Subject: Long-range FPV quadcopter, 3,000 a year

Hello,

We supply ready-built drones to specialist shops and film crews. Their pilots fly far out along ridges and coasts by the picture from the craft, and our range has nothing for them. We need a seven-inch, long-range, first-person-view quadcopter, 3,000 a year.

It carries 0.8 kg on top, battery included, and the mounting must hold that load in a 7 g pull-up. Each rotor should give 24.5 N at 21,700 rpm from a 22.2 V six-cell pack (25.2 V full). The goal for mass without battery is 565 g. With propellers on, but without pack and antenna mast, it must fit a case space of 550 x 420 x 55 mm.

The pilot sets the camera by hand anywhere from level to 40 degrees up. No propeller may show in a picture 110 degrees wide. The craft also needs satellite positioning and a buzzer to find it by.

Our customers keep spares, so these sizes are fixed: M5 propeller shafts, motors on a 19 mm bolt circle, boards and video transmitter on 30.5 mm squares, a 19 mm camera, an SMA antenna socket and an XT60 battery plug. The plug must stand 40 N each way as the pack is connected and pulled off.

It lands in grass and gravel, and arms get bent. A pilot must be able to change one with hand tools, without unsoldering anything or lifting out the boards.

Our assembler has casting, sheet-metal work, plastics printing and moulding, machining, turning, routing, welding, heat treatment and coating. Circuit boards, motor parts and hardware come from the usual trade suppliers. It does no carbon-fibre work.

Please send us your proposal.

Regards,
Product manager

## Design

**What the craft must lift and survive**

I expect about 0.64 kg without battery. With the payload that is 1.44 kg, or 14.1 N. A hover takes 3.5 N a rotor, and four rotors at 24.5 N give 98 N, or 6.9 times the weight. The cases that size the structure are:

- 24.5 N up at each propeller
- 0.8 × 9.81 × 7 = 55 N down on the deck
- 40 N either way on the battery plug
- knocks on arm tips, nose and belly

**Keeping the propellers out of the picture**

| Choice | Taken | Weighed against it | Why that loses |
|---|---|---|---|
| Motor layout | front motors 308 mm apart, rear 246 mm | square X, as large as the 420 mm case allows (242 mm pitch) | with the same nose, its discs start 42° off the camera's axis: 84° free, not 110° |
| Frame | four separate arms between two plates | one routed piece | one bent arm scraps the frame and strips the craft |
| Arm material | aluminium 7075 | phenolic laminate | far too flexible for a 130 mm cantilever |
| Soft parts | moulded TPU | printed TPU | 12,000 motor guards a year suit a mould |

The front arms lean 13° forward and the rear arms sweep 48° back. From the camera's glass the front discs start about 63° off the axis, even at full tilt. Front and rear discs pass 15 mm apart: 192.5 mm between axes, less 177.6 mm.

**Arms that bend little and come off alone**

An arm is 6 mm thick and 13.5 mm wide, with four windows under the wire cover to save weight. The windows narrow from 8.5 to 6 mm towards the root, where the moment grows. At the rear arm's inmost window 7.5 mm of width is solid, so the stress is 24.5 × 129 / (7.5 × 6² / 6) = 70 MPa. 7075-T6 yields near 500 MPa.

Stiffness decides the thickness. With 7 mm of mean solid width over 130 mm, a front arm's tip rises about 2 mm at full thrust. At 5 mm thick it would rise 3.4 mm. A rear arm stands about 150 mm out from the plates and rises a little more, though its last 20 mm widen towards them.

Each root is forked round a board-stack screw. With that screw slack and the arm's own two out, the arm slides off sideways. The motor is unscrewed first and the taped wire cover peeled off, with the leads still soldered. Left and right arms are the same piece turned over.

The plates are 2.5 mm phenolic laminate, half as dense as aluminium and insulating beside the boards. On the deck, 55 N at the middle of a 63.8 mm bay gives 877 N·mm. About 20 mm of solid width keeps that to 42 MPa on firm posts. The rear posts stand on the clamp plate's tail, which overhangs the arms, so deck and clamp plate bend together there. How far they sag is to be tested.

**Rotors: torque, bearings and flux**

The motor turns the propeller directly. At 1350 rpm/V it gives 0.0071 N·m/A, so 44 A makes the 0.31 N·m peak and 24 A the 0.17 N·m lasting torque. The loaded 21,700 rpm is 72% of the no-load speed at 22.2 V.

The steel flux ring is 1.5 mm thick behind the magnets. Torque passes from it through a pressed and bonded spigot into the bell cap, then by friction into the propeller hub, which an M5 lock nut clamps. On a mean radius of 4.25 mm with friction of 0.2, that needs 365 N of clamping.

Two 684 bearings carry the shaft. Thrust pulls through an end screw, O-ring and washer onto the lower one. The 3.99 mm journal slides in, so the bell lifts off once the end screw is out.

**A camera that holds its angle and keeps its glass**

Two 5 mm aluminium cage sides stand round the camera, and their noses reach at least 1.2 mm ahead of its glass at every tilt. Soft inserts fill their windows. One M2 screw a side is the pivot, and squeezes the insert against the camera. Set screws in the camera's second holes meet the window edges at 0° and 40°.

**A 25 mm bay for boards, plug and heat**

The stack screws end 1 mm under the deck and the battery plug's rim 0.1 mm under it, so 25 mm standoffs are as short as these parts allow. The plug sits crosswise in the video tray, midway between front and rear motors. Its mouth is 47 mm from the nearest propeller disc.

Each motor current passes two 2 milliohm MOSFETs: 24² × 0.004 = 2.3 W a channel, and 7.7 W at 44 A. Two soft thermal pads lead heat through windows in the clamp plate into the arm roots. Squeezed to 6.5 mm they pass about 0.18 W/K together. Four channels at 24 A would need 51 K across the pads alone, and 172 K at 44 A, so the air of flight must take a share.

**Pieces, materials and processes**

| Pieces | Material | Process | What it asks of the shape |
|---|---|---|---|
| Arms | 7075-T6 | routed, anodised | flat profile, 2.2 mm window corners |
| Bottom, clamp, deck and camera plates | phenolic laminate | routed | flat profile, rounded window corners |
| Cage sides | 7075-T6 | milled, anodised | tapped holes only from above and below |
| Standoffs, cage bar | 7075-T6 | turned, anodised | plain round, tapped ends |
| Camera inserts, chin bumper, motor guards, tray, tail mount, buzzer holder | TPU | moulded | draft, cores that pull straight |
| Wire covers | PVC profile | sawn | one section throughout |
| Motor bases, bell caps | 7075-T6 | turned, milled, anodised | features round one axis |
| Flux rings | mild steel S235 | turned, nickel plated | steps in one bore |
| Shafts | stainless 420 | turned, hardened, ground | cylindrical seats |
| Propellers, two hands | PA6-GF30 | moulded | 0.5 mm trailing edge, 1 mm root blend |
| Speed and flight controllers | FR4 | etched, placed, reflowed | 30.5 mm hole square |

Stators, magnets, bearings, camera, radios, satellite module, buzzer, capacitor, connectors and screws are bought.

**Leads, assembly and repair**

Three 18 AWG leads run from each motor under a cover to the speed controller. Two 12 AWG leads join it to the plug. The transmitter's 12 V lead is the only one with a five-way plug, so it can't be swapped with another.

The buzzer goes onto the bottom plate first, then the arms between the plates, the standoffs, camera cage and motors. Receiver, capacitor, tray, thermal pads, speed controller, plug, flight controller, transmitter and tail mount follow from above. The deck and camera plate close the body, and the propellers go on last. Ten countersunk screws open it again.

**Check against the brief**

| Target | Verdict |
|---|---|
| 0.8 kg at 7 g | to be tested: 42 MPa in the deck on firm posts, but the tail overhangs the arms; straps too |
| 24.5 N at 21,700 rpm | to be tested |
| 565 g without battery | missed: about 644 g estimated without the loose wires, at least 14% over |
| 550 x 420 x 55 mm | met: 486 x 368 x 49 mm |
| 110° free of propellers | met: about 126° at the worst tilt |
| Tilt 0 to 40° | met, with stops; grip in a crash to be tested |
| 40 N on the plug | to be tested in the soft holder |
| Arm change | met by the layout; drag of the thermal pads on the root to be tested |
| Satellite positioning, buzzer | both fitted; reception and loudness to be tested |
| Fixed interfaces | met: M5 shafts, 19 mm bolt circle, 30.5 mm squares, 19 mm camera, SMA socket, XT60 plug |
| Landing in grass and gravel | missed: stones reach the screw heads under the body, so the guards and bumper must be deeper; knocks on arm tips, nose and belly to be tested |
| Long range along coasts | not shown: flight time, radio reach and salt air to be tested; the boards need a protective coating, which isn't in the model yet |
| 3,000 a year | processes suit it; not costed |

The weak spots of this design:

- **Mass.** About 40 g of the excess is the aluminium arms, compared with carbon laminate. Would you accept the extra weight, or shall we buy in carbon arms? They would cool the speed controller less, and at least 39 g would still have to come off elsewhere.
- **Vibration.** An arm of 12 N/mm under about 80 g rings near 60 Hz, which the flight controller's filters must handle.
- **Heat.** With the model's 2 milliohm MOSFETs, which lose 7.7 W a channel at 44 A, a pessimistic estimate brings the hottest just past its 150 °C limit. They must give way to 1 milliohm ones, which halve that loss, and the speed controller must ease the throttle before they reach the limit. Measure their heat on the first article.
- **Current.** The XT60 is sold as a 60 A plug. Whether it bears the four motors' 176 A for seconds is to be tested. Once the seconds proved in that test are up, the speed controller must cap the pack at 60 A, which still leaves about 12 N a rotor.
- **Propeller roots.** I estimate 61 MPa at full throttle on a full pack. Spin the first mouldings to 1.2 times that speed. Moist PA6-GF30 breaks near 110 MPa, too close for a blade loaded anew on every flight, so the need for lasting blades is missed: the roots must be thicker, and pass an endurance run as well. With its 1 mm blend a root already fills the hub's 7.5 mm of height. The thickness has to be worked out from the moist material's endurance, and with it a taller hub and a longer motor shaft.
- **Plates.** Phenolic laminate is much less stiff than carbon, so the body's twist needs a test.
- **Belly.** The bare screw heads under the body clear flat ground by only 0.7 mm, and the two sunk in the chin bumper by 0.05 mm. On gravel they would take the knocks, so the motor guards and chin bumper must be deeper; the case leaves 6 mm of height for that and the longer motor shafts together.

Thicker propeller roots, 1 milliohm MOSFETs, the boards' protective coating, deeper guards and bumper, and carbon arms are not in the model that follows. All but the arms must be made and tested before any craft is sold, and the speed controller tested with both its limits set; the arms can wait for your answer.

design.py (build123d, millimetres) builds the pieces and their assembly, and ends with product, the parts list, where each made piece names the folder of its shop programs. Its other words: bodies: what moves as one, the first standing still; joins: how the copies of a body hold; joints: a tree, each at 0 in the pose drawn; holds_by: the pair that keeps a setting, or hand, or load; stops: copies that meet at the end of a range; cables: drawn only; order: each copy with the way it comes from, and how far; show: about six seconds of the product at work; carries: the load of its use; yearly: how many are made in a year; spec: the ratings, loads, sizes and flows of such a product; drives: what moves each axis; tools: tool points with their payload; balances: it walks, flies, swims or balances; tolerances: datums, sizes and fits that matter, by piece. Part 1 of 2:

FILE: design.py
"""Seven-inch long-range FPV quadcopter. The nose points to -y, the craft's left is +x, the board stack stands on the origin."""
import math

from build123d import *


# ---- Frame levels
PLATE_T = 2.5
ARM_T = 6
POST_L = 25
ARM_Z = 5
BOTTOM_Z = ARM_Z - PLATE_T
CLAMP_Z = ARM_Z + ARM_T
BAY_Z = CLAMP_Z + PLATE_T
DECK_Z = BAY_Z + POST_L
HOOD_Z = DECK_Z + 2

# ---- Screw sizes
M3, M3_PITCH, M3_CLEAR = 3, 0.5, 3.2
M2, M2_PITCH, M2_CLEAR = 2, 0.4, 2.2
M5, M5_PITCH = 5, 0.8
SUNK_HEAD_D = 6  # DIN 7991 M3
BUTTON_SEAT_D = 6.2
PRESS_NUT_HOLE, PRESS_NUT_H = 4.2, 1.5
SHORT_SCREW, MOTOR_SCREW, GUARD_SCREW, NUT_SCREW, POST_SCREW, STACK_SCREW = 8, 10, 12, 14, 16, 35

# ---- Places on the left half of the frame
FRONT_MOTOR, FRONT_SWEEP = (154, -56.5), -13
REAR_MOTOR, REAR_SWEEP = (123, 133.5), 48
STACK_PITCH = 30.5  # the 30.5 x 30.5 flight stack standard
STACK = STACK_PITCH / 2
CAGE_X = 12.8
CHIN_BOLT = (CAGE_X, -73)
CAGE_BOLT = (CAGE_X, -33.2)
HOOD_BOLTS = [(CAGE_X, -70.3), (CAGE_X, -38)]
DECK_BOLT = (CAGE_X, -30.4)
MID_POST, TAIL_POST = (14.6, 31.2), (12.5, 95)
FRONT_ARM_NUT, REAR_ARM_NUT = (21.5, -7), (21.5, 4.5)
FRONT_ARM_BOLTS = [CAGE_BOLT, FRONT_ARM_NUT]
REAR_ARM_BOLTS = [MID_POST, REAR_ARM_NUT]
VIDEO_Y = 63.5
VIDEO_BOLTS = [(STACK, VIDEO_Y - STACK), (STACK, VIDEO_Y + STACK)]
BUZZER_BOLT = (14.5, -42.5)

# ---- Arms. Outlines are corners (x, y, radius); a pad's run along and across its arm from the motor axis
ARM_W = 13.5
MOTOR_PCD = 19  # the 19 mm motor foot standard
SHAFT_HOLE = 8
PAD_HOLE = 12  # under the motor
PAD = [(-19, ARM_W / 2, 15), (-13.5, 8, 4), (-8, 12.4, 4.5), (0, 10.2, 8), (7.5, 12.4, 4.5), (13, 8.6, 4), (21.3, 2.5, 2)]
FRONT_FLARE, REAR_FLARE = (-117, -121), (-128, -137)
FORK, FORK_R = 1.8, 1.75  # each root is forked round a stack screw: with that slack and its own two out, an arm slides off sideways
FRONT_ROOT = [(26, -9.5, 12), (26, -1.3, 0.8), (8, -1.3, 0.8), (8, FORK - STACK, 1.5), (STACK + FORK, FORK - STACK, FORK_R), (STACK + FORK, -FORK - STACK, FORK_R),
              (0.05, -FORK - STACK, 0.8), (0.05, -25, 0.8), (7.5, -30, 3), (8.5, -36.7, 2)]  # inside the plates
REAR_ROOT = [(19, 36, 5), (10, 36, 2), (8.5, 25.5, 3), (0.05, 22.5, 0.8), (0.05, STACK + FORK, 0.8), (STACK + FORK, STACK + FORK, FORK_R), (STACK + FORK, STACK - FORK, FORK_R),
             (8, STACK - FORK, 1.5), (8, -1.2, 0.8), (26, -1.2, 0.8), (26, 10, 20)]  # inside the plates
SPAR_WINDOW_WS, SPAR_WINDOW_L, SPAR_RUNG, ARM_WINDOW_R = (8.5, 8, 7, 6), 23, 2.5, 2.2
FRONT_ROOT_WINDOW = [(2.5, -19.3), (21.5, -19.3), (21.5, -28.5), (10, -28.5), (2.5, -23.5)]
REAR_ROOT_WINDOW = [(6, 19.3), (18.5, 19.3), (17.3, 26.8), (12, 26.8)]

# ---- Plates: the left half of each outline and its windows
BOTTOM_EDGE = [(5.5, -75.5, 2), (9, -78.2, 2), (16, -78.2, 2), (17.2, -70, 3), (13.8, -63, 8), (13, -51, 8), (18.3, -45, 3), (18.3, -34, 5),
               (24.5, -23, 8), (25.8, -2, 20), (25.8, 10, 8), (20, 24, 10), (19, 35.8, 3), (10.5, 35.8, 3), (7, 30, 3)]
BOTTOM_WINDOWS = [[(1.5, -71.5, 1), (6.8, -68.5, 1), (6.8, -61, 1), (1.5, -62.5, 1)], [(1.5, -59.5, 1), (9.5, -57.5, 1), (9.5, -49.5, 1), (1.5, -52, 1)]]
CLAMP_EDGE = [(17.5, -38, 3), (24.5, -26.5, 5), (25.8, -17, 15), (25.8, 10, 6), (19.7, 24, 8), (19.7, 51, 3), (17.5, 55, 4), (17.5, 72, 4), (19.7, 75.5, 3),
              (19.7, 88, 4), (16.3, 99.3, 3), (9.5, 99.3, 2), (6.5, 96.5, 2)]
CLAMP_WINDOWS = [[(9, 54, 1.5), (13, 57, 1.5), (13, 70, 1.5), (9, 73, 1.5)], [(2, 77, 1.5), (9, 80, 1.5), (9, 88, 1.5), (2, 91, 1.5)]]
CENTRE_HOLE = 12
DECK_EDGE = [(7, -32.8, 2), (9.7, -34.1, 1), (15, -34.1, 2), (16.8, -30.5, 3), (16.8, -21, 8), (16, -16, 8), (16, 24.5, 4), (18.5, 28, 3), (18.5, 33.8, 3),
             (14.7, 37.5, 4), (14.7, 84, 4), (16.4, 87, 3), (16.4, 97, 3), (13.8, 99, 2), (9.5, 99, 2), (5, 93.5, 3)]
WINDOW_R = 0.8  # window corners are rounder than the cutter
DECK_WINDOWS = [[(2.8, -21), (9, -15.7), (2.8, -4)], [(8.4, -6), (2.4, 1.5), (8.4, 11)], [(2.8, 7.5), (9, 18), (2.8, 24)],
                [(9.2, 26), (6, 28), (4.2, 53.5), (7, 58)], [(2.8, 58.5), (8.8, 69.8), (5.5, 75.3), (2.8, 65.5)]]
HOOD_EDGE = [(6, -69.8, 2), (10, -74, 2), (16.5, -74, 3), (16.5, -68, 3), (14.3, -65.5, 3), (14.3, -43, 3), (16.5, -40.5, 3), (16.5, -34.3, 3), (9.8, -34.3, 1.5), (7.5, -36, 2)]
HOOD_WINDOWS = [[(2.2, -64), (5, -67.5), (5, -56), (2.2, -59.5)], [(1.4, -52), (3.7, -49.5), (4.2, -44), (6.8, -40), (2.6, -40)]]
GILL = [(7.4, -0.3), (12, -4.2), (12, -0.2), (7.4, 3.7)]
GILL_Y, GILL_PITCH, GILLS = -62, 7.2, 3

# ---- Camera cage: outlines are (y, z, radius)
CAGE_T, CAGE_BEVEL = 5, 0.4
CAGE_EDGE = [(-77, ARM_Z, 0.5), (-69, ARM_Z, 0.5), (-68, 15, 6), (-57.5, 31.3, 4), (-52, 34, 4), (-35.2, 34, 1.8), (-35.2, 31, 3), (-37.3, 26, 4), (-36, BAY_Z, 0.5),
             (-29, BAY_Z, 0.5), (-32.5, 26.3, 2), (-29, 30.3, 3), (-26.3, 33, 1), (-26.3, DECK_Z, 0.5), (-34.2, DECK_Z, 0), (-34.2, HOOD_Z, 0), (-41.3, HOOD_Z, 1),
             (-44.5, 37.5, 2), (-63, 37.5, 2), (-66.5, HOOD_Z, 1), (-74.3, HOOD_Z, 1), (-85, 31.5, 20), (-86, 20, 1.5), (-77, 14.5, 2)]
CAGE_WINDOW = [(-81, 22.5, 2), (-74, 17.7, 2), (-70.3, 17.7, 2), (-60.8, 31.5, 1.8), (-73.8, 36, 2), (-80, 30.3, 9)]
GROOVE, GROOVE_W, GROOVE_DEEP = [(-83.2, 22.5), (-81.3, 30.3), (-76, 36.6)], 1.5, 0.5
FOOT_TAP, DECK_TAP, DRILL_PAST = 6, 6.3, 0.8
BAR_AT, BAR_D, BAR_TAP = (-56.5, 34.7), 4, 4.5
CAGE_GAP = 2 * CAGE_X - CAGE_T
POST_D, POST_TAP = 5, 7

# ---- Camera and its inserts
CAMERA_AT, CAMERA_TILT, TILT_MAX = (-74.5, 27.5), 25, 40
CAMERA_W = 19  # the 19 mm micro camera standard
CAMERA_FRONT, CAMERA_BACK, CAMERA_TAP = 2.5, 9.5, 3.5
BEZEL_D, BEZEL_SUNK = 10.5, 0.4
LENS_D, LENS_FRONT, GLASS_D, GLASS_SUNK = 14, 8, 8, 1.2  # the lens stays behind the cage's noses at every tilt
INSERT_LIP, INSERT_LIP_T = 1.2, (CAGE_GAP - CAMERA_W) / 2
STOP_R, STOP_ANGLE, STOP_L, STOP_OUT = 9.1, 33.8, 5, 2.2  # set screws in the camera's second holes meet the edges of the cage's windows
RELIEF_FROM, RELIEF_TO, RELIEF_PAST, RELIEF_DEEP = 7.7, 17, 12, 2.6
DRAFT, SHUT_OFF = 1, 4  # faces along which the mould's halves meet lean more
SOFT_GRIP = 0.2  # a side, where TPU grips

# ---- Flexible guards and holders
GUARD_EDGE = [(-16, 5.5, 3), (-10, 12.4, 4), (9, 12.6, 5), (15, 10.8, 4), (24.5, 3.4, 3)]
GUARD_BEVEL_H, GUARD_BEVEL = 3, 25
GUARD_WALL_FROM, GUARD_WALL_H, GUARD_WEB = 12.5, 7, 2
SOFT_PLAY = 0.1
CHIN_EDGE = [(5, -77.4, 2), (8.5, -80.2, 2.5), (17.7, -80.2, 3), (19.6, -68, 2.5), (9, -67.5, 2), (6.5, -72.5, 2)]
CHIN_H, CHIN_WEB = 6, 0.8
TRAY_H = 8
TRAY_EDGE = [(8.5, 96.5, 1), (8.5, 90.5, 2), (16, 89, 1), (16, 84.5, 1), (11, 82.5, 2), (11, 75, 2), (15.8, 72.5, 1), (15.8, 54.5, 1), (11, 52, 2), (11, 44.5, 2), (16.3, 42.5, 1),
             (16.3, 37.5, 1), (10, 35.5, 2), (10, 26.6, 3), (19.4, 26.6, 3), (19.7, 51, 3), (18.3, 54.5, 3), (18.3, 72, 3), (19.7, 75.5, 3), (19.7, 88, 4), (16.5, 99.5, 3)]
POST_SEAT, POST_SLIP = POST_D - 0.1, POST_D + SOFT_PLAY  # the tail mount is pushed over its standoffs by hand; the tray slides over them and is screwed down
TONGUE_W, TONGUE_NECK, TONGUE_T, TONGUE_Y = 28, 22, 3, 111
LUG_D = 6.5
DIPOLE_D, DIPOLE_L = 3.2, 30
DIPOLE_SEAT, DIPOLE_MOUTH, DIPOLE_FLARE = 3, 2.5, 15  # an open channel: the dipole snaps in from above with its lead on
HOLDER_EDGE = [(-19.3, 26.8, 3), (-10.1, 26.8, 3), (-10.1, 31.8, 1), (-6, 31.8, 1), (-6, 46.2, 1), (-11.4, 46.2, 1), (-13.5, 44.4, 1), (-19.3, 44.4, 1)]  # the battery plug's holder
HOLDER_TOP, HOLDER_SILL = 34, 2.5
JAW_Y, JAW_L, JAW_CORE_X, JAW_CORE_D = 40.5, 11, 14, 5  # two jaws keep the capacitor on the clamp plate
TAIL_Z, SLEEVE_D = 24.5, 9.4
TAIL_WEB = (97, 102.5)
TAIL_LIP_Y, TAIL_LIP_W, TAIL_LIP_H = 99.4, 26, 2
POCKET_W, POCKET_END, POCKET_H, POCKET_SLOPE, POCKET_DEEP = 23, 124.5, 8, 10, 4.5
POCKET_Z = 26.5
GPS_WAY_X, GPS_WAY_W, GPS_WAY_Z = -7.3, 3, 35
# The video antenna is a 120 mm mast that screws onto this socket for flight, and stands clear of pack and satellite module; like the pack it is left off
SMA_D, SMA_L, SMA_AF, SMA_FLANGE, SMA_CRIMP = 6.35, 9.5, 8, 2, (3, 3.5)  # SMA bulkhead jack, 1/4-36 UNS
SOCKET_D, SOCKET_Y, SOCKET_WEB, WELL_D = 12, 98.3, 4.5, 9.6  # the well takes the mast's coupling nut
SMA_Z = DECK_Z + TAIL_LIP_H - SMA_L
GPS_W, GPS_H, GPS_Y, GPS_PATCH = 18, 4, 113.3, 15
BUZZER_D, BUZZER_L, BUZZER_Y, BUZZER_SCREW = 9, 6, -47, 7
SADDLE_WALL, SADDLE_L, EAR_D, EAR_H, EAR_WEB, EAR_PILOT = 2, 7, 5.5, 5, 2, 1.7
COVER_W, COVER_H, COVER_WALL, COVER_R, COVER_L = 9, 4.2, 0.8, 1.5, 104
FRONT_COVER_END, REAR_COVER_END = -21, -27

# ---- Motor 2806.5: heights are above the arm
BELL_D, RING_BORE = 34, 32
BAND_BORE, BAND_RAMP = 31, 0.5  # behind the magnets the ring is thicker, and carries their flux under 1.7 T
RING_LIP_D, RING_LIP_T = 30.4, 0.8  # the magnets stand on this lip
RING_Z, RING_TOP, RING_BEVEL = 6, 20.5, 0.6
STATOR_D, STATOR_H, STATOR_Z, STATOR_BORE, SLOTS = 28, 6.5, 9.5, 12, 12
YOKE_D, TOOTH_W, SHOE_T, SLOT_MOUTH = 15.5, 2.6, 0.9, 1.6
COIL_FROM, COIL_TO, COIL_W, COIL_RISE = 8.4, 12.8, 4.4, 2.1
AIR_GAP, GLUE_GAP = 0.25, 0.02
MAGNETS, MAGNET_W, MAGNET_Z, MAGNET_H = 14, 4.7, 8.8, 8
COMB_Z, COMB_D, COMB_GAP = 15.5, BAND_BORE - 0.1, MAGNET_W + 0.1  # fingers on the cap's skirt set the magnets at their pitch
FOOT_H, LEG_D, FOOT_HUB_D, FOOT_FILLET, SHOULDER_D = 5, 5.8, 15, 2.5, 14
BEARING_BORE, BEARING_D, BEARING_W, INNER_RING_D, SHIELD_D = 4, 9, 4, 5.6, 5.7  # bearing 684
BALL_D, BALL_PCD, RACE_PLAY = 1.6, 6.7, 0.05  # the row of balls is one torus
BEARING_SEAT = BEARING_D - 0.006  # a light press
LOWER_BEARING_Z, UPPER_BEARING_Z, WAIST_D = 2.5, 12.5, 7.8
TUBE_TOP = UPPER_BEARING_Z + BEARING_W
CAP_Z, SEAT_Z, SEAT_D = 19, 23, 12
SKIRT_Z, SKIRT_BORE, CAP_RIM_D, CAP_RIM_Z, CAP_CONE = 17, 29.3, 33.2, 21.3, (7.2, 21.8)
SPOKES, SPOKE_W, VENT_FROM, VENT_TO, VENT_R = 6, 2.6, 7.6, 14.6, 1.1
NOTCH_W = 2.5
SHAFT_PRESS, RING_PRESS = 0.03, 0.05
SHAFT_END, SHAFT_TOP, THREAD_Z, SHAFT_TAP = 1.2, 38, 27, 6.5
COLLAR_D, COLLAR_Z, STEP_D = 7.5, 17.3, 5.4
JOURNAL_D = BEARING_BORE - 0.01  # a sliding fit: the bell drops in by hand, and the O-ring preloads the bearings
END_SCREW = 5
WASHER_D, WASHER_T, CORD = 5.5, 0.5, 1
LEAD_IN = 0.3

# ---- Propeller 7 x 3.5, three blades. Rows: radius, trailing edge, leading edge, thickness, height of the chord's middle
# glass-filled nylon fills the thin trailing edge and tip
BLADES, PITCH = 3, 89
HUB_D, HUB_H, HUB_BORE = 14, 7.5, 5.1  # for the M5 propeller shaft
HUB_CORES, HUB_CORE_D, HUB_CORE_PCD, HUB_CORE_DEEP = 6, 2, 9.6, 5
BLADE_ROWS = [(4, -4.2, 4.2, 4.2, 3.2), (11, -4, 6, 2.7, 3.6), (19, -6, 9.8, 2.3, 3.6), (28, -7, 12.2, 2.1, 3.6), (38, -6.3, 12.8, 1.9, 3.6), (48, -5, 12.5, 1.7, 3.6),
              (58, -3.8, 11.5, 1.5, 3.5), (67, -3, 10, 1.3, 3.4), (75, -2.5, 8, 1.1, 3.2), (81, -2.2, 6.2, 1, 3), (85.5, -2, 4.2, 0.9, 2.9), (88.8, -1.8, 1.4, 0.9, 2.8)]
BLADE_RISE_MAX, CAMBER = 6, 0.035
ROOT_BLEND = 1  # each blade runs into the hub with a radius all round
BLADE_LAND = 0.5  # the trailing edge's thickness; the nose is round
BLADE_STATIONS = [0, 0.2, 0.4, 0.6, 0.76, 0.88, 0.96]  # shares of the chord from the trailing edge
FLANGE_D, NUT_AF, NUT_H = 11.8, 8, 7.1  # DIN 6926 M5

# ---- Boards and electrics
BOARD_T, BOARD_HOLE, BOARD_R = 1.6, 4, 3
GROMMET_D, GROMMET_END = 5.8, 3.5
GROMMET_H = 2 * GROMMET_END + BOARD_T
ESC_W, ESC_FRONT, ESC_BACK = 43, -21.5, 23.5
FC_W = 38
ESC_Z = BAY_Z + PRESS_NUT_H + GROMMET_END
FC_Z = ESC_Z + GROMMET_H
PHASE_PAD_X, PHASE_PAD_YS = 19.6, (2, 6, 10)
# A soft pad under each row of MOSFETs, which sink 1 mm into it, leads their heat through a window of the clamp plate into the arms' roots
HEAT_PAD, HEAT_PAD_X, HEAT_PAD_R, HEAT_PAD_PLAY = (9, 22, ESC_Z - CLAMP_Z), 12.5, 1.5, 0.2
BATTERY_PAD = (7, 20.5)
CAN_D, CAN_L, CAN_LEAD_D, CAN_LEAD_PITCH, CAN_LEAD_L = 10, 20, 0.6, 5, 1.5  # two slack silicone wires join it to the floating speed controller
CAN_X, CAN_Y, CAN_Z = 4.5, 45, BAY_Z + CAN_D / 2
CAN_PAD = (CAN_LEAD_PITCH / 2, ESC_BACK - 2)
VIDEO_W, VIDEO_T, VIDEO_EAR_D = 34, 1.2, 7.5
RF_W, RF_L, RF_Z, RF_T = 24, 33, 4.5, 1
RF_SCREW_D, RF_SCREW_H, RF_SCREW_IN = 3, 0.6, 2.5
SHIELD_W, SHIELD_L, SHIELD_H = 17, 22, 2.5
VIDEO_SOCKET = (4, 11, 3)
RECEIVER, RECEIVER_Y = (12, 19, 3.5), 63
PLUG_W, PLUG_T, PLUG_L, PLUG_PITCH = 15.6, 8, 21, 7.2  # XT60
PLUG_SHEATH, PLUG_RIM, PLUG_RIM_T, PLUG_MOUTH = 8, 0.8, 1, 8
PLUG_SEAT_Z = BAY_Z + TRAY_H + 0.5
PLUG_AT = (-1, 38.8, PLUG_SEAT_Z + PLUG_W / 2)  # fixed in the tray by its rim, under the deck; the pack plugs in from the right, midway between the propeller discs
PHASE_WIRE, BATTERY_WIRE, CAN_WIRE, SIGNAL_LEAD, COAX = 2.2, 4.2, 1.6, 0.65, 1.2  # 18 AWG, 12 AWG, 22 AWG, 28 AWG, 1.13 coaxial
CORE_PITCH = 0.7
SOCKET_H = 3  # JST SH
HARNESS_X, CAMERA_SOCKET_X, BUZZER_SOCKET_X = -4, 6.5, 5  # sockets on the front edges of the boards
VIDEO_SOCKET_X, GPS_SOCKET_X, RECEIVER_SOCKET_X = 5, -5, 0  # sockets on the flight controller's rear edge

ON_FLOOR = (Align.CENTER, Align.CENTER, Align.MIN)
HANGING = (Align.CENTER, Align.CENTER, Align.MAX)
SIDES = [Rot(Y=90), Rot(Y=-90)]


# ---- Sketch helpers
def outline(corners, radius=0):
    """A face in the XY plane from corners (x, y) or (x, y, radius), each rounded by a tangent arc."""
    spots = [Vector(*c[:2]) for c in corners]
    ways = [((spots[k - 1] - p).normalized(), (spots[(k + 1) % len(spots)] - p).normalized()) for k, p in enumerate(spots)]
    halves = [math.radians(a.get_angle(b)) / 2 for a, b in ways]
    legs = [(c[2] if len(c) > 2 else radius) / math.tan(h) for c, h in zip(corners, halves)]
    room = [min(1, ((p - spots[k - 1]).length - 0.05) / max(legs[k] + legs[k - 1], 1e-6)) for k, p in enumerate(spots)]
    legs = [leg * min(room[k], room[(k + 1) % len(spots)]) for k, leg in enumerate(legs)]
    edges = []
    for k, (p, (back, on), leg, half) in enumerate(zip(spots, ways, legs, halves)):
        edges.append(Edge.make_line(spots[k - 1] + ways[k - 1][1] * legs[k - 1], p + back * leg))
        if leg > 1e-6:
            crown = p + (back + on).normalized() * leg * (1 - math.sin(half)) / math.cos(half)
            edges.append(Edge.make_three_point_arc(p + back * leg, crown, p + on * leg))
    face = Face(Wire(edges))
    return face if face.normal_at().Z > 0 else -face


def right(corners):
    return [(-c[0], *c[1:]) for c in corners]


def both(spots):
    return [*spots, *right(spots)]


def whole(half):
    """The corners of an outline that is symmetric about x = 0."""
    return [*half, *right(half)[::-1]]


def whole_pad(half):
    """The corners of an outline that is symmetric about y = 0."""
    return [*[(u, -v, r) for u, v, r in half], *half[::-1]]


def along(motor, sweep, u, v, *rest):
    """The place u along an arm and v across it, from its motor's axis."""
    c, s = math.cos(math.radians(sweep)), math.sin(math.radians(sweep))
    return (motor[0] + u * c - v * s, motor[1] + u * s + v * c, *rest)


def polar(radius, angle):
    return (radius * math.cos(math.radians(angle)), radius * math.sin(math.radians(angle)))


def pairs(windows):
    return [w for window in windows for w in (window, right(window))]


MOTOR_BOLTS = [polar(MOTOR_PCD / 2, 45 + 90 * k) for k in range(4)]
CLAMPING_BOLTS, GUARD_BOLTS = MOTOR_BOLTS[::2], MOTOR_BOLTS[1::2]  # one pair bears on the arm itself; the other also holds the guard
CAMERA_HOLES = [(0, 0), polar(STOP_R, STOP_ANGLE)]
GILL_WINDOWS = [[(x, y + GILL_Y + k * GILL_PITCH) for x, y in GILL] for k in range(GILLS)]
HEAT_WINDOW = [(HEAT_PAD_X + u * (HEAT_PAD[0] / 2 + HEAT_PAD_PLAY), v * (HEAT_PAD[1] / 2 + HEAT_PAD_PLAY), HEAT_PAD_R + HEAT_PAD_PLAY) for u, v in ((-1, -1), (1, -1), (1, 1), (-1, 1))]
PRESS_NUTS = both([(STACK, -STACK), (STACK, STACK), FRONT_ARM_NUT, REAR_ARM_NUT])
STACK_BOLTS = both([(STACK, -STACK), (STACK, STACK)])


def laminate(edge, thickness, windows=(), holes=(), sunk=()):
    """A routed plate. holes: (diameter, places); sunk: places of countersunk M3 screws."""
    with BuildPart() as plate:
        extrude(outline(edge), thickness)
        for window in windows:
            extrude(outline(window, WINDOW_R), thickness, mode=Mode.SUBTRACT)
        for diameter, places in holes:
            with Locations(*places):
                Hole(diameter / 2)
        for x, y in sunk:
            with Locations((x, y, thickness)):
                CounterSinkHole(M3_CLEAR / 2, SUNK_HEAD_D / 2, counter_sink_angle=90)
    return plate.part


def arm_plan(motor, sweep, flare, root, bolts, cover_end, root_window):
    pad = [(flare[1], -ARM_W / 2, 30), *whole_pad(PAD), (flare[0], ARM_W / 2, 20)]
    holes = [(M3_CLEAR, bolts + [along(motor, sweep, *b) for b in MOTOR_BOLTS]), (PAD_HOLE, [motor])]
    windows = [[(*c, ARM_WINDOW_R) for c in root_window]]
    for k, width in enumerate(SPAR_WINDOW_WS):
        outer = cover_end - SPAR_RUNG - k * (SPAR_WINDOW_L + SPAR_RUNG)
        windows.append([along(motor, sweep, *c) for c in whole_pad([(u, width / 2, ARM_WINDOW_R) for u in (outer - SPAR_WINDOW_L, outer)])])
    return dict(edge=[along(motor, sweep, *c) for c in pad] + root, thickness=ARM_T, windows=windows, holes=holes)


FRONT_ARM = arm_plan(FRONT_MOTOR, FRONT_SWEEP, FRONT_FLARE, FRONT_ROOT, FRONT_ARM_BOLTS, FRONT_COVER_END, FRONT_ROOT_WINDOW)
REAR_ARM = arm_plan(REAR_MOTOR, REAR_SWEEP, REAR_FLARE, REAR_ROOT, REAR_ARM_BOLTS, REAR_COVER_END, REAR_ROOT_WINDOW)
BOTTOM_PLATE = dict(edge=whole(BOTTOM_EDGE), thickness=PLATE_T, windows=pairs(BOTTOM_WINDOWS),
                    holes=[(M3_CLEAR, both([CHIN_BOLT, *FRONT_ARM_BOLTS, *REAR_ARM_BOLTS]) + STACK_BOLTS), (M2_CLEAR + 0.2, both([BUZZER_BOLT])), (CENTRE_HOLE, [(0, 0)])])
CLAMP_PLATE = dict(edge=whole(CLAMP_EDGE), thickness=PLATE_T, windows=pairs([*CLAMP_WINDOWS, HEAT_WINDOW]),
                   holes=[(M3_CLEAR, both([CAGE_BOLT, MID_POST, TAIL_POST])), (PRESS_NUT_HOLE, PRESS_NUTS + both(VIDEO_BOLTS))])
DECK = dict(edge=whole(DECK_EDGE), thickness=PLATE_T, windows=pairs(DECK_WINDOWS), sunk=both([DECK_BOLT, MID_POST, TAIL_POST]))
CAMERA_PLATE = dict(edge=whole(HOOD_EDGE), thickness=PLATE_T, windows=pairs(HOOD_WINDOWS + GILL_WINDOWS), sunk=both(HOOD_BOLTS))


def make_front_arm():
    return laminate(**FRONT_ARM)


def make_rear_arm():
    return laminate(**REAR_ARM)


def make_bottom_plate():
    return laminate(**BOTTOM_PLATE)


def make_clamp_plate():
    return laminate(**CLAMP_PLATE)


def make_deck():
    return laminate(**DECK)


def make_camera_plate():
    return laminate(**CAMERA_PLATE)


# ---- Aluminium frame pieces
def tapped_hole(plane, size, pitch, thread, drilled, point=140):
    """The room of a blind tapped hole that goes in along the plane's z: the thread at its major diameter, then the drill's end."""
    core = (size - pitch) / 2
    tip = drilled + core / math.tan(math.radians(point / 2))
    section = outline([(0, 0), (size / 2, 0), (size / 2, thread), (core, thread), (core, drilled), (0, tip)])
    return Solid.revolve(Plane(plane.origin, x_dir=plane.x_dir, z_dir=-plane.y_dir) * section, 360, Axis(plane.origin, plane.z_dir))


CAGE_BLIND = [(CHIN_BOLT[1], ARM_Z, 1, FOOT_TAP), (CAGE_BOLT[1], BAY_Z, 1, FOOT_TAP), (DECK_BOLT[1], DECK_Z, -1, DECK_TAP)]  # y, mouth, way, thread
HOOD_TAP = 8


def make_left_cage_side():
    """Lies about x = 0, with its outer face toward +x."""
    inner = Plane.YZ.offset(-CAGE_T / 2)
    with BuildPart() as side:
        extrude(inner * outline(CAGE_EDGE), CAGE_T)
        chamfer(side.faces().filter_by(Plane.YZ).edges(), CAGE_BEVEL)
        extrude(inner * outline(CAGE_WINDOW), CAGE_T, mode=Mode.SUBTRACT)
        with BuildSketch(inner.offset(CAGE_T)):
            with BuildLine():
                rib_line = ThreePointArc(*GROOVE)
            SlotArc(rib_line, GROOVE_W)
        extrude(amount=-GROOVE_DEEP, mode=Mode.SUBTRACT)
        with BuildSketch(inner):
            with Locations(BAR_AT):
                Circle(M2_CLEAR / 2)
        extrude(amount=CAGE_T, mode=Mode.SUBTRACT)
        for y, z, way, thread in CAGE_BLIND:
            add(tapped_hole(Plane((0, y, z), z_dir=(0, 0, way)), M3, M3_PITCH, thread, thread + DRILL_PAST), mode=Mode.SUBTRACT)
        with Locations(*[(0, y, HOOD_Z) for _, y in HOOD_BOLTS]):
            Hole(M3 / 2, HOOD_TAP)
    return side.part


def make_right_cage_side():
    with BuildPart() as side:
        add(make_left_cage_side())
        mirror(about=Plane.YZ, mode=Mode.REPLACE)
    return side.part


def pillar(diameter, length, size, pitch, thread):
    with BuildPart() as post:
        Cylinder(diameter / 2, length, align=ON_FLOOR)
        chamfer(post.edges().filter_by(GeomType.CIRCLE), LEAD_IN)
        for end in (Plane.XY, -Plane.XY.offset(length)):
            add(tapped_hole(end, size, pitch, thread, thread + 3 * pitch), mode=Mode.SUBTRACT)
    return post.part


def make_standoff():
    return pillar(POST_D, POST_L, M3, M3_PITCH, POST_TAP)


def make_cage_bar():
    return pillar(BAR_D, CAGE_GAP, M2, M2_PITCH, BAR_TAP)


# ---- Flexible pieces; these are moulded, with draft
def grown(face, by):
    return Face(face.outer_wire().offset_2d(by))


def insert_relief():
    """The room that a stop screw sweeps."""
    upper, lower = STOP_ANGLE + RELIEF_PAST, STOP_ANGLE - TILT_MAX - RELIEF_PAST
    corners = [(RELIEF_FROM, upper), (RELIEF_TO, upper), (RELIEF_TO, lower), (RELIEF_FROM, lower)]
    return Plane.YZ * outline([along(CAMERA_AT, angle, radius, 0) for radius, angle in corners], 0.5)


def make_left_camera_insert():
    """The lip lies between camera and cage from x = 0; the plug fills the cage's window."""
    window = outline(CAGE_WINDOW)
    with BuildPart() as insert:
        extrude(Plane.YZ * grown(window, INSERT_LIP), INSERT_LIP_T, dir=(1, 0, 0))
        extrude(Plane.YZ.offset(INSERT_LIP_T) * grown(window, SOFT_GRIP), CAGE_T, dir=(1, 0, 0), taper=DRAFT)
        extrude(insert_relief(), RELIEF_DEEP, dir=(1, 0, 0), mode=Mode.SUBTRACT)
        with BuildSketch(Plane.YZ):
            with Locations(CAMERA_AT):
                Circle(M2_CLEAR / 2)
        extrude(amount=INSERT_LIP_T + CAGE_T, mode=Mode.SUBTRACT)
    return insert.part


def make_right_camera_insert():
    with BuildPart() as insert:
        add(make_left_camera_insert())
        mirror(about=Plane.YZ, mode=Mode.REPLACE)
    return insert.part


def make_motor_guard():
    """The foot under a motor pad, with a wall round the arm's tip. x runs out along the arm."""
    seat = Plane.XY.offset(ARM_Z)
    edge = outline(whole_pad(GUARD_EDGE))
    reach = 2 * GUARD_EDGE[-1][0]
    with BuildPart() as guard:
        extrude(seat * edge, GUARD_WALL_H, taper=2 * DRAFT)
        extrude(seat * grown(outline(whole_pad(PAD)), SOFT_PLAY), GUARD_WALL_H, taper=-DRAFT, mode=Mode.SUBTRACT)
        with BuildSketch(seat):
            with Locations((GUARD_WALL_FROM, 0)):
                Rectangle(reach, reach, align=(Align.MAX, Align.CENTER))
        extrude(amount=GUARD_WALL_H, taper=-10 * DRAFT, mode=Mode.SUBTRACT)
        extrude(seat * edge, GUARD_BEVEL_H - ARM_Z)
        extrude(-(Plane.XY.offset(GUARD_BEVEL_H) * edge), GUARD_BEVEL_H, taper=GUARD_BEVEL)
        with Locations(Plane.XY.reverse()):
            with Locations(*[(x, -y) for x, y in GUARD_BOLTS]):
                CounterBoreHole(M3_CLEAR / 2, BUTTON_SEAT_D / 2, ARM_Z - GUARD_WEB)
        with BuildSketch():
            with Locations(*CLAMPING_BOLTS):
                Circle(BUTTON_SEAT_D / 2 + SOFT_PLAY)
        extrude(amount=ARM_Z, taper=DRAFT, mode=Mode.SUBTRACT)
        with BuildSketch():
            Circle(SHAFT_HOLE / 2)
        extrude(amount=ARM_Z, taper=DRAFT, mode=Mode.SUBTRACT)
    return guard.part


def make_chin_bumper():
    seat = Plane.XY.offset(BOTTOM_Z)
    edge = outline(whole(CHIN_EDGE))
    with BuildPart() as chin:
        extrude(seat * edge, CHIN_H - BOTTOM_Z, taper=2 * DRAFT)
        extrude(seat * grown(outline(whole(BOTTOM_EDGE)), SOFT_PLAY), CHIN_H - BOTTOM_Z, taper=-DRAFT, mode=Mode.SUBTRACT)
        extrude(-(seat * edge), BOTTOM_Z, taper=10 * DRAFT)
        with Locations(Plane.XY.reverse()):
            with Locations(*[(x, -y) for x, y in both([CHIN_BOLT])]):
                CounterBoreHole(M3_CLEAR / 2, BUTTON_SEAT_D / 2, BOTTOM_Z - CHIN_WEB)
    return chin.part


def drafted(plane, x0, x1, y0, y1, height, draft=DRAFT):
    """A block that narrows as it rises from the plane, or as it hangs from it."""
    return Solid.extrude_taper(plane * outline([(x0, y0), (x1, y0), (x1, y1), (x0, y1)]), (0, 0, height), draft)


def jaw_block():
    """The bridge across the tray from which the capacitor's two jaws are left."""
    return drafted(Plane.XY, max(x for x, _, _ in HOLDER_EDGE) - 1, -HOLDER_EDGE[0][0] - 1, JAW_Y - JAW_L / 2, JAW_Y + JAW_L / 2, TRAY_H, SHUT_OFF)


def can_room():
    """The arch over the capacitor, and beside it the way for its wires; both are open below."""
    radius, way = CAN_D / 2 - SOFT_GRIP, max(x for x, _, _ in HOLDER_EDGE) + 0.5
    lean = CAN_D / 2 * math.tan(math.radians(2 * DRAFT))
    with BuildPart() as room:
        with BuildSketch(Plane.XZ.offset(-JAW_Y)):
            with Locations((CAN_X, CAN_D / 2)):
                Circle(radius)
            Polygon((way - lean, 0), (CAN_X + radius + lean, 0), (CAN_X + radius, CAN_D / 2), (way, CAN_D / 2), align=None)
        extrude(amount=JAW_L / 2 + 0.5, both=True)
    return room.part


def make_video_tray():
    """The frame that carries the transmitter above the receiver. Its front holds the battery plug and the capacitor, its tongue the receiver's antenna."""
    back, outer, inner = TRAY_EDGE[-1][1], HOLDER_EDGE[0][0], max(x for x, _, _ in HOLDER_EDGE)
    plug_x, plug_y, _ = PLUG_AT
    seat, rim_x = PLUG_SEAT_Z - BAY_Z, plug_x - PLUG_SHEATH - PLUG_RIM_T / 2
    with BuildPart() as tray:
        edge = outline(whole(TRAY_EDGE))
        loft([edge, Pos(Z=TRAY_H) * grown(edge, -TRAY_H * math.tan(math.radians(DRAFT)))], ruled=True)
        add(jaw_block())
        extrude(outline(HOLDER_EDGE), HOLDER_TOP - BAY_Z, taper=DRAFT / 2)
        add(can_room(), mode=Mode.SUBTRACT)
        with BuildSketch():
            with Locations((JAW_CORE_X, JAW_Y)):
                Circle(JAW_CORE_D / 2)
        extrude(amount=TRAY_H - HOLDER_SILL, taper=DRAFT, mode=Mode.SUBTRACT)
        with Locations((outer, plug_y, seat)):
            Box(2 * (plug_x - outer), PLUG_T - 2 * SOFT_GRIP, PLUG_W, align=ON_FLOOR, mode=Mode.SUBTRACT)
        with Locations((rim_x, plug_y, seat - PLUG_RIM - SOFT_PLAY)):
            Box(PLUG_RIM_T + 2 * SOFT_PLAY, PLUG_T + 2 * PLUG_RIM, PLUG_W, align=ON_FLOOR, mode=Mode.SUBTRACT)
        add(drafted(Plane.XY, outer + HOLDER_SILL, inner - HOLDER_SILL, plug_y - PLUG_T / 2 + 1, plug_y + PLUG_T / 2 - 1, seat - HOLDER_SILL), mode=Mode.SUBTRACT)
        add(drafted(Plane.XY, -TONGUE_NECK / 2, TONGUE_NECK / 2, back - 1, TONGUE_Y, TONGUE_T))
        with BuildSketch(Plane.YZ):
            with Locations((TONGUE_Y, LUG_D / 2)):
                Circle(LUG_D / 2)
                Rectangle(LUG_D, LUG_D / 2, align=(Align.CENTER, Align.MAX))
        extrude(amount=TONGUE_W / 2, both=True)
        with BuildSketch(Plane.YZ):
            with Locations((TONGUE_Y, LUG_D / 2)):
                Circle(DIPOLE_SEAT / 2)
            with Locations((TONGUE_Y, LUG_D / 2 + math.sqrt(DIPOLE_SEAT ** 2 - DIPOLE_MOUTH ** 2) / 2)):
                Trapezoid(DIPOLE_MOUTH + LUG_D * math.tan(math.radians(DIPOLE_FLARE)), LUG_D / 2, 90 - DIPOLE_FLARE, rotation=180, align=(Align.CENTER, Align.MAX))
        extrude(amount=TONGUE_W / 2, both=True, mode=Mode.SUBTRACT)
        with Locations(*both([MID_POST, TAIL_POST])):
            Hole(POST_SLIP / 2)
        with Locations(*both(VIDEO_BOLTS)):
            Hole(M3_CLEAR / 2)
    return tray.part


def pocket_plane(height):
    """A plane that slopes with the satellite module's pocket, this high above the pocket's underside."""
    return Plane((0, TAIL_WEB[1], POCKET_Z + height), x_dir=(1, 0, 0), z_dir=(0, *polar(1, 90 - POCKET_SLOPE)))


def tail_underside(width):
    """All that lies under the tail mount."""
    run = 2 * (POCKET_END - TAIL_WEB[1])
    drop = run * math.tan(math.radians(POCKET_SLOPE))
    step = [(TAIL_WEB[1] - run, TAIL_Z), (TAIL_WEB[1] - 2, TAIL_Z), (TAIL_WEB[1], POCKET_Z), (TAIL_WEB[1] + run, POCKET_Z - drop), (TAIL_WEB[1] + run, 0), (TAIL_WEB[1] - run, 0)]
    return Solid.extrude(Plane.YZ.offset(-width / 2) * outline(step), (width, 0, 0))


def make_tail_mount():
    """Two sleeves on the rear standoffs, the seat of the antenna socket between them, and the sloping pocket of the satellite module."""
    low = Plane.XY.offset(TAIL_Z - 3)
    rise = DECK_Z - low.origin.Z
    x, y = TAIL_POST
    body = [(x - SLEEVE_D / 2, TAIL_WEB[0], 0.5), (x - SLEEVE_D / 2, y - SLEEVE_D / 2, 4.5), (x + SLEEVE_D / 2, y - SLEEVE_D / 2, 4.5), (x + SLEEVE_D / 2, TAIL_WEB[1], 4)]
    with BuildPart() as mount:
        extrude(low * outline(whole([(POCKET_W / 2, TAIL_WEB[1] - 1, 0.5), (POCKET_W / 2, POCKET_END, 2)])), rise, taper=DRAFT)
        split(bisect_by=pocket_plane(POCKET_H), keep=Keep.BOTTOM)
        with BuildSketch(pocket_plane(POCKET_H - POCKET_DEEP)):
            with Locations((0, GPS_Y - TAIL_WEB[1] + 0.4)):
                Rectangle(GPS_W - 2 * SOFT_GRIP, GPS_W + 1)
        extrude(amount=POCKET_H, dir=(0, 0, 1), taper=0, mode=Mode.SUBTRACT)
        extrude(low * outline(whole(body)), rise, taper=DRAFT)
        with BuildSketch(Plane.XY.offset(TAIL_Z)):
            with Locations((0, SOCKET_Y)):
                Circle(SOCKET_D / 2)
        extrude(amount=DECK_Z + TAIL_LIP_H - TAIL_Z, taper=DRAFT / 2)
        with Locations((0, TAIL_LIP_Y, DECK_Z)):
            Box(2 * SOCKET_D, SOCKET_D, TAIL_LIP_H, align=(Align.CENTER, Align.MAX, Align.MIN), mode=Mode.SUBTRACT)
        with BuildSketch(Plane.XY.offset(DECK_Z)):
            with Locations((0, TAIL_LIP_Y)):
                RectangleRounded(TAIL_LIP_W, TAIL_WEB[1] - TAIL_LIP_Y - 0.5, 1, align=(Align.CENTER, Align.MIN))
        extrude(amount=TAIL_LIP_H, taper=DRAFT)
        add(tail_underside(2 * POCKET_W), mode=Mode.SUBTRACT)
        with Locations((GPS_WAY_X, TAIL_WEB[0], GPS_WAY_Z)):
            Box(GPS_WAY_W, 2 * POCKET_H, POCKET_H, align=ON_FLOOR, mode=Mode.SUBTRACT)
        with Locations(*both([TAIL_POST])):
            Hole(POST_SEAT / 2)
        with Locations((0, SOCKET_Y, DECK_Z + TAIL_LIP_H)):
            CounterBoreHole(SMA_D / 2 - SOFT_PLAY, WELL_D / 2, SMA_L - SOCKET_WEB)
        with BuildSketch(Plane.XY.offset(SMA_Z)):
            with Locations((0, SOCKET_Y)):
                RegularPolygon(SMA_AF / 2, 6, major_radius=False)
        extrude(amount=TAIL_Z - SMA_Z, taper=-DRAFT, mode=Mode.SUBTRACT)
    return mount.part


def make_buzzer_holder():
    """A saddle over the buzzer, with a screw ear on each side."""
    x, y = BUZZER_BOLT
    with BuildPart() as holder:
        with BuildSketch():
            with Locations((0, y)):
                Rectangle(2 * x, EAR_D - 1.5)
        extrude(amount=EAR_WEB)
        with BuildSketch():
            with Locations(*both([BUZZER_BOLT])):
                Circle(EAR_D / 2)
        extrude(amount=EAR_H, taper=DRAFT)
        with BuildSketch():
            with Locations((0, BUZZER_Y + BUZZER_L / 2)):
                Rectangle(BUZZER_D + 2 * SADDLE_WALL + 0.4, SADDLE_L)
        extrude(amount=BUZZER_D + SADDLE_WALL, taper=DRAFT)
        fillet(holder.faces().sort_by(Axis.Z)[-1].edges().filter_by(Axis.Y), BUZZER_D / 2 + 1)
        with BuildSketch(Plane.XZ.offset(-y)):
            with Locations((0, BUZZER_D / 2)):
                Circle(BUZZER_D / 2 - SOFT_GRIP)
            Trapezoid(BUZZER_D, BUZZER_D / 2, 90 - DRAFT * 2, align=(Align.CENTER, Align.MIN))
        extrude(amount=SADDLE_L, both=True, mode=Mode.SUBTRACT)
        with Locations(*both([BUZZER_BOLT])):
            Hole(EAR_PILOT / 2)
    return holder.part


def make_wire_cover():
    """A flat conduit for three motor leads, taped to the arm; it runs along -x."""
    with BuildPart() as cover:
        with BuildSketch(Plane.YZ):
            with Locations((0, COVER_H / 2)):
                RectangleRounded(COVER_W, COVER_H, COVER_R)
                RectangleRounded(COVER_W - 2 * COVER_WALL, COVER_H - 2 * COVER_WALL, COVER_R - COVER_WALL, mode=Mode.SUBTRACT)
        extrude(amount=-COVER_L)
    return cover.part


# ---- Motor pieces. Turned profiles are (radius, z)
def turned(profile):
    return Plane.XZ * outline(profile)


FOOT_D = MOTOR_PCD + LEG_D
TUBE_R = STATOR_BORE / 2 - GLUE_GAP
LOWER_SEAT_Z = LOWER_BEARING_Z + BEARING_W
BASE_PROFILE = [(BEARING_SEAT / 2 + LEAD_IN, 0), (FOOT_D / 2 + 0.1, 0), (FOOT_D / 2 + 0.1, FOOT_H), (SHOULDER_D / 2, FOOT_H), (SHOULDER_D / 2, STATOR_Z), (TUBE_R, STATOR_Z),
                (TUBE_R, TUBE_TOP - LEAD_IN), (TUBE_R - LEAD_IN, TUBE_TOP), (BEARING_SEAT / 2 + LEAD_IN, TUBE_TOP), (BEARING_SEAT / 2, TUBE_TOP - LEAD_IN), (BEARING_SEAT / 2, UPPER_BEARING_Z),
                (WAIST_D / 2, UPPER_BEARING_Z), (WAIST_D / 2, LOWER_SEAT_Z), (BEARING_SEAT / 2, LOWER_SEAT_Z), (BEARING_SEAT / 2, LEAD_IN)]
SKIRT_R = (RING_BORE + RING_PRESS) / 2
CAP_PROFILE = [(M5 / 2 + LEAD_IN, CAP_Z), (SKIRT_BORE / 2, CAP_Z), (SKIRT_BORE / 2, COMB_Z), (COMB_D / 2, COMB_Z), (COMB_D / 2, SKIRT_Z), (SKIRT_R - LEAD_IN / 2, SKIRT_Z),
               (SKIRT_R, SKIRT_Z + LEAD_IN), (SKIRT_R, RING_TOP), (CAP_RIM_D / 2, RING_TOP), (CAP_RIM_D / 2, CAP_RIM_Z), CAP_CONE, (SEAT_D / 2, SEAT_Z), (M5 / 2, SEAT_Z), (M5 / 2, CAP_Z + LEAD_IN)]
RING_PROFILE = [(RING_BORE / 2, RING_Z), (BELL_D / 2 - RING_BEVEL, RING_Z), (BELL_D / 2, RING_Z + RING_BEVEL), (BELL_D / 2, RING_TOP - LEAD_IN), (BELL_D / 2 - LEAD_IN, RING_TOP),
                (RING_BORE / 2 + 0.2, RING_TOP), (RING_BORE / 2, RING_TOP - LEAD_IN), (RING_BORE / 2, SKIRT_Z), (BAND_BORE / 2, SKIRT_Z - BAND_RAMP), (BAND_BORE / 2, MAGNET_Z),
                (RING_LIP_D / 2, MAGNET_Z), (RING_LIP_D / 2, MAGNET_Z - RING_LIP_T), (RING_BORE / 2, MAGNET_Z - RING_LIP_T)]
JOURNAL_R = JOURNAL_D / 2
SHAFT_SEAT_R = (M5 + SHAFT_PRESS) / 2
SHAFT_PROFILE = [(0, SHAFT_END), (JOURNAL_R - 0.15, SHAFT_END), (JOURNAL_R, SHAFT_END + LEAD_IN), (JOURNAL_R, TUBE_TOP), (STEP_D / 2, TUBE_TOP), (STEP_D / 2, COLLAR_Z),
                 (COLLAR_D / 2, COLLAR_Z), (COLLAR_D / 2, CAP_Z), (SHAFT_SEAT_R, CAP_Z), (SHAFT_SEAT_R, SEAT_Z), (M5 / 2, SEAT_Z + LEAD_IN), (M5 / 2, SHAFT_TOP - 0.6),
                 (M5 / 2 - 0.6, SHAFT_TOP), (0, SHAFT_TOP)]


def foot_outline():
    """The four legs of a motor base."""
    with BuildSketch() as foot:
        Circle(FOOT_HUB_D / 2)
        for angle in (45, -45):
            SlotCenterToCenter(MOTOR_PCD, LEG_D, rotation=angle)
        fillet([v for v in foot.vertices() if abs(math.hypot(v.X, v.Y) - FOOT_HUB_D / 2) < 0.01 and abs(v.X * v.Y) > 1], FOOT_FILLET)
    return foot.face()


def vent_outline():
    """The window between two spokes of a bell cap, about the x axis."""
    half = 180 / SPOKES
    with BuildSketch() as vent:
        Circle(VENT_TO)
        Circle(VENT_FROM, mode=Mode.SUBTRACT)
        apex = SPOKE_W / 2 / math.sin(math.radians(half))
        x, y = polar(BELL_D, half)
        Polygon((apex, 0), (apex + x, -y), (apex + x, y), align=None, mode=Mode.INTERSECT)
        fillet(vent.vertices(), VENT_R)
    return vent.face()


def make_motor_base():
    foot = foot_outline()
    with BuildPart() as base:
        revolve(turned(BASE_PROFILE), Axis.Z)
        extrude(foot, TUBE_TOP, mode=Mode.INTERSECT)
        with Locations(*MOTOR_BOLTS):
            Hole(M3 / 2)
    return base.part


def make_bell_cap():
    vent = vent_outline()
    with BuildPart() as cap:
        revolve(turned(CAP_PROFILE), Axis.Z)
        for k in range(SPOKES):
            extrude(vent.rotate(Axis.Z, k * 360 / SPOKES), SEAT_Z, mode=Mode.SUBTRACT)
        with Locations((0, 0, RING_TOP)):
            with PolarLocations(SKIRT_BORE / 2, SPOKES):
                Box(2 * NOTCH_W, NOTCH_W, NOTCH_W, align=ON_FLOOR, mode=Mode.SUBTRACT)
        with Locations((0, 0, COMB_Z)):
            with PolarLocations(SKIRT_BORE / 2, MAGNETS):
                Box(COMB_D - SKIRT_BORE + 1, COMB_GAP, SKIRT_Z - COMB_Z, align=ON_FLOOR, mode=Mode.SUBTRACT)
    return cap.part


def make_flux_ring():
    with BuildPart() as ring:
        revolve(turned(RING_PROFILE), Axis.Z)
    return ring.part


def make_motor_shaft():
    with BuildPart() as shaft:
        revolve(turned(SHAFT_PROFILE), Axis.Z)
        add(tapped_hole(Plane.XY.offset(SHAFT_END), M3, M3_PITCH, SHAFT_TAP, SHAFT_TAP + 3 * M3_PITCH), mode=Mode.SUBTRACT)
    return shaft.part


def make_magnet():
    with BuildPart() as magnet:
        with BuildSketch(Plane.XY.offset(MAGNET_Z)):
            Circle(BAND_BORE / 2 - GLUE_GAP)
            Circle(STATOR_D / 2 + AIR_GAP, mode=Mode.SUBTRACT)
            Rectangle(BAND_BORE, MAGNET_W, align=(Align.MIN, Align.CENTER), mode=Mode.INTERSECT)
        extrude(amount=MAGNET_H)
    return magnet.part


def make_stator_core():
    with BuildPart() as core:
        with BuildSketch(Plane.XY.offset(STATOR_Z)):
            Circle(STATOR_D / 2)
            Circle(STATOR_D / 2 - SHOE_T, mode=Mode.SUBTRACT)
            with PolarLocations(STATOR_D / 2, SLOTS, start_angle=180 / SLOTS):
                Rectangle(4 * SHOE_T, SLOT_MOUTH, mode=Mode.SUBTRACT)
            with PolarLocations((STATOR_D - SHOE_T) / 4, SLOTS):
                Rectangle((STATOR_D - SHOE_T) / 2, TOOTH_W)
            Circle(YOKE_D / 2)
            Circle(STATOR_BORE / 2, mode=Mode.SUBTRACT)
        extrude(amount=STATOR_H)
    return core.part


def make_stator_winding():
    """Twelve coils, and the ring of their joining wires below them."""
    with BuildPart() as winding:
        for k in range(SLOTS):
            with BuildSketch(Plane.YZ.rotated((0, 0, k * 360 / SLOTS)).offset(COIL_FROM)):
                with Locations((0, STATOR_Z + STATOR_H / 2)):
                    RectangleRounded(COIL_W, STATOR_H + 2 * COIL_RISE, 1.7)
                    Rectangle(TOOTH_W, STATOR_H, mode=Mode.SUBTRACT)
            extrude(amount=COIL_TO - COIL_FROM)
        with BuildSketch(Plane.XY.offset(STATOR_Z - COIL_RISE - 0.4)):
            Circle(COIL_FROM + 2.5)
            Circle(COIL_FROM + 0.5, mode=Mode.SUBTRACT)
        extrude(amount=1)
    return winding.part

def ring(bore, outside, height):
    with BuildPart() as piece:
        with BuildSketch():
            Circle(outside / 2)
            Circle(bore / 2, mode=Mode.SUBTRACT)
        extrude(amount=height)
    return piece.part


def make_bearing_inner():
    with BuildPart() as inner:
        add(ring(BEARING_BORE, INNER_RING_D, BEARING_W))
        with Locations((0, 0, BEARING_W / 2)):
            Torus(BALL_PCD / 2, BALL_D / 2 + RACE_PLAY, mode=Mode.SUBTRACT)
    return inner.part


def make_bearing_outer():
    with BuildPart() as outer:
        revolve(turned([(SHIELD_D / 2, LEAD_IN), (WAIST_D / 2, LEAD_IN), (WAIST_D / 2, 0), (BEARING_D / 2, 0), (BEARING_D / 2, BEARING_W), (WAIST_D / 2, BEARING_W),
                        (WAIST_D / 2, BEARING_W - LEAD_IN), (SHIELD_D / 2, BEARING_W - LEAD_IN)]), Axis.Z)
        with Locations((0, 0, BEARING_W / 2)):
            Torus(BALL_PCD / 2, BALL_D / 2)
    return outer.part


def make_shaft_washer():
    return ring(BEARING_BORE + 0.1, WASHER_D, WASHER_T)


def make_o_ring():
    with BuildPart() as seal:
        Torus((BEARING_BORE + CORD) / 2, CORD / 2)
    return seal.part


# ---- Propellers
def blade_point(row, share, side=0, hand=1):
    """A point of a blade's section, this share of the chord from the trailing edge: on its mean line, its back (side 1) or its face (side -1)."""
    radius, trail, lead, thick, height = row
    chord = lead - trail
    rise = min(chord * PITCH / (2 * math.pi * radius), BLADE_RISE_MAX * min(1, 0.4 + chord / 25))
    belly = 4 * share * (1 - share)
    behind = min(max(1 - share, 0), 1)
    drop = 1.5 * math.sqrt(3 * behind) * (1 - behind)  # thickest a third of the chord behind the nose
    half = (BLADE_LAND * behind + (thick - BLADE_LAND / 3) * drop) / 2
    return Vector(radius, hand * (trail + chord * share), height + rise * (share - 0.5) + CAMBER * chord * belly + side * half)


def blade_section(row, hand):
    """One curve from the trailing edge over the back, round the nose and along the face."""
    back, face = ([blade_point(row, share, side, hand) for share in BLADE_STATIONS] for side in (1, -1))
    steps = [math.sqrt(1 - share) for share in BLADE_STATIONS]
    skin = Edge.make_spline([*back, blade_point(row, 1, 0, hand), *face[::-1]], parameters=[*(-s for s in steps), 0, *steps[::-1]])
    return Face(Wire([skin, Edge.make_line(face[0], back[0])]))


def propeller(hand):
    """hand 1 lifts when it turns anticlockwise, seen from above."""
    with BuildPart() as blade:
        loft([blade_section(row, hand) for row in BLADE_ROWS])
    with BuildPart() as prop:
        with BuildSketch(Plane.XY.rotated((0, 0, 180 / BLADES))):
            Circle(HUB_D / 2)
        extrude(amount=HUB_H, taper=DRAFT / 2)
        with PolarLocations(0, BLADES):
            add(blade.part)
        fillet(prop.edges(Select.NEW), ROOT_BLEND)
        with BuildSketch():
            Circle(HUB_BORE / 2 + 0.05)
        extrude(amount=HUB_H, taper=DRAFT / 2, mode=Mode.SUBTRACT)
        with BuildSketch():
            with PolarLocations(HUB_CORE_PCD / 2, HUB_CORES, start_angle=180 / HUB_CORES):
                Circle(HUB_CORE_D / 2)
        extrude(amount=HUB_CORE_DEEP, taper=DRAFT, mode=Mode.SUBTRACT)
    return prop.part


def make_anticlockwise_propeller():
    return propeller(1)


def make_clockwise_propeller():
    return propeller(-1)


# ---- Boards
ESC_EDGE = whole([(ESC_W / 2, ESC_FRONT, BOARD_R), (ESC_W / 2, -ESC_FRONT, BOARD_R), (13, -ESC_FRONT, 1), (11, ESC_BACK, 1)])
FC_EDGE = whole([(FC_W / 2, -FC_W / 2, BOARD_R), (FC_W / 2, FC_W / 2, BOARD_R)])


def board(edge):
    with BuildPart() as bare:
        extrude(outline(edge), BOARD_T)
        with Locations(*STACK_BOLTS):
            Hole(BOARD_HOLE / 2)
    return bare.part


def make_speed_controller():
    return board(ESC_EDGE)


def make_flight_controller():
    return board(FC_EDGE)


def make_grommet():
    with BuildPart() as grommet:
        Cylinder(GROMMET_D / 2, GROMMET_H, align=ON_FLOOR)
        chamfer(grommet.edges().filter_by(GeomType.CIRCLE), 0.5)
        with BuildSketch(Plane.XY.offset(GROMMET_END)):
            Circle(GROMMET_D)
            Circle(BOARD_HOLE / 2, mode=Mode.SUBTRACT)
        extrude(amount=BOARD_T, mode=Mode.SUBTRACT)
        Hole(M3 / 2)
    return grommet.part


# ---- Bought units
def make_camera():
    """Looks along -y, with its pivot on the x axis."""
    with BuildPart() as camera:
        with BuildSketch(Plane.XZ.offset(-CAMERA_BACK)):
            RectangleRounded(CAMERA_W, CAMERA_W, 2.5)
        extrude(amount=CAMERA_BACK + CAMERA_FRONT)
        with BuildSketch(Plane.XZ):
            Circle(LENS_D / 2 - 1)
        extrude(amount=LENS_FRONT - 4)
        with BuildSketch(Plane.XZ.offset(LENS_FRONT - 4)):
            Circle(LENS_D / 2)
        extrude(amount=4)
        chamfer(camera.faces().sort_by(Axis.Y)[0].edges(), 0.5)
        with BuildSketch(Plane.XZ.offset(LENS_FRONT)):
            Circle(BEZEL_D / 2)
        extrude(amount=-BEZEL_SUNK, mode=Mode.SUBTRACT)
        with BuildSketch(Plane.XZ.offset(LENS_FRONT)):
            Circle(GLASS_D / 2)
        extrude(amount=-GLASS_SUNK, mode=Mode.SUBTRACT)
        with Locations(*[Pos(0, *at) * side * Pos(Z=CAMERA_W / 2) for at in CAMERA_HOLES for side in SIDES]):
            Hole(M2 / 2, CAMERA_TAP)
    return camera.part


def make_camera_glass():
    with BuildPart() as glass:
        with BuildSketch(Plane.XZ.offset(LENS_FRONT - GLASS_SUNK)):
            Circle(GLASS_D / 2)
        extrude(amount=GLASS_SUNK / 2)
    return glass.part


def make_video_transmitter():
    with BuildPart() as video:
        with BuildSketch():
            Rectangle(VIDEO_W, VIDEO_W)
            with Locations(*STACK_BOLTS):
                Circle(VIDEO_EAR_D / 2)
                Circle(M3_CLEAR / 2, mode=Mode.SUBTRACT)
        extrude(amount=VIDEO_T)
        with GridLocations(0, RF_L - 4, 1, 2):
            Box(RF_W - 4, 2.5, RF_Z, align=ON_FLOOR)
        with BuildSketch(Plane.XY.offset(RF_Z)):
            RectangleRounded(RF_W, RF_L, 1.5)
        extrude(amount=RF_T)
        with Locations((0, 0, RF_Z + RF_T)):
            with GridLocations(RF_W - 2 * RF_SCREW_IN, RF_L - 2 * RF_SCREW_IN, 2, 2):
                Cylinder(RF_SCREW_D / 2, RF_SCREW_H, align=ON_FLOOR)
    return video.part


def block(size, radius=0.4):
    with BuildPart() as piece:
        with BuildSketch():
            RectangleRounded(size[0], size[1], radius)
        extrude(amount=size[2])
    return piece.part


def make_thermal_pad():
    return block(HEAT_PAD, HEAT_PAD_R)


def make_video_shield():
    return block((SHIELD_W, SHIELD_L, SHIELD_H))


def make_video_socket():
    return block(VIDEO_SOCKET)


def make_receiver():
    return block(RECEIVER, 1)


def make_satellite_module():
    return block((GPS_W, GPS_W, GPS_H))


def make_satellite_patch():
    return block((GPS_PATCH, GPS_PATCH, 1.5), 1.5)


def rod(diameter, length):
    with BuildPart() as piece:
        Cylinder(diameter / 2, length, align=ON_FLOOR)
        fillet(piece.edges().filter_by(GeomType.CIRCLE), 0.6)
    return piece.part
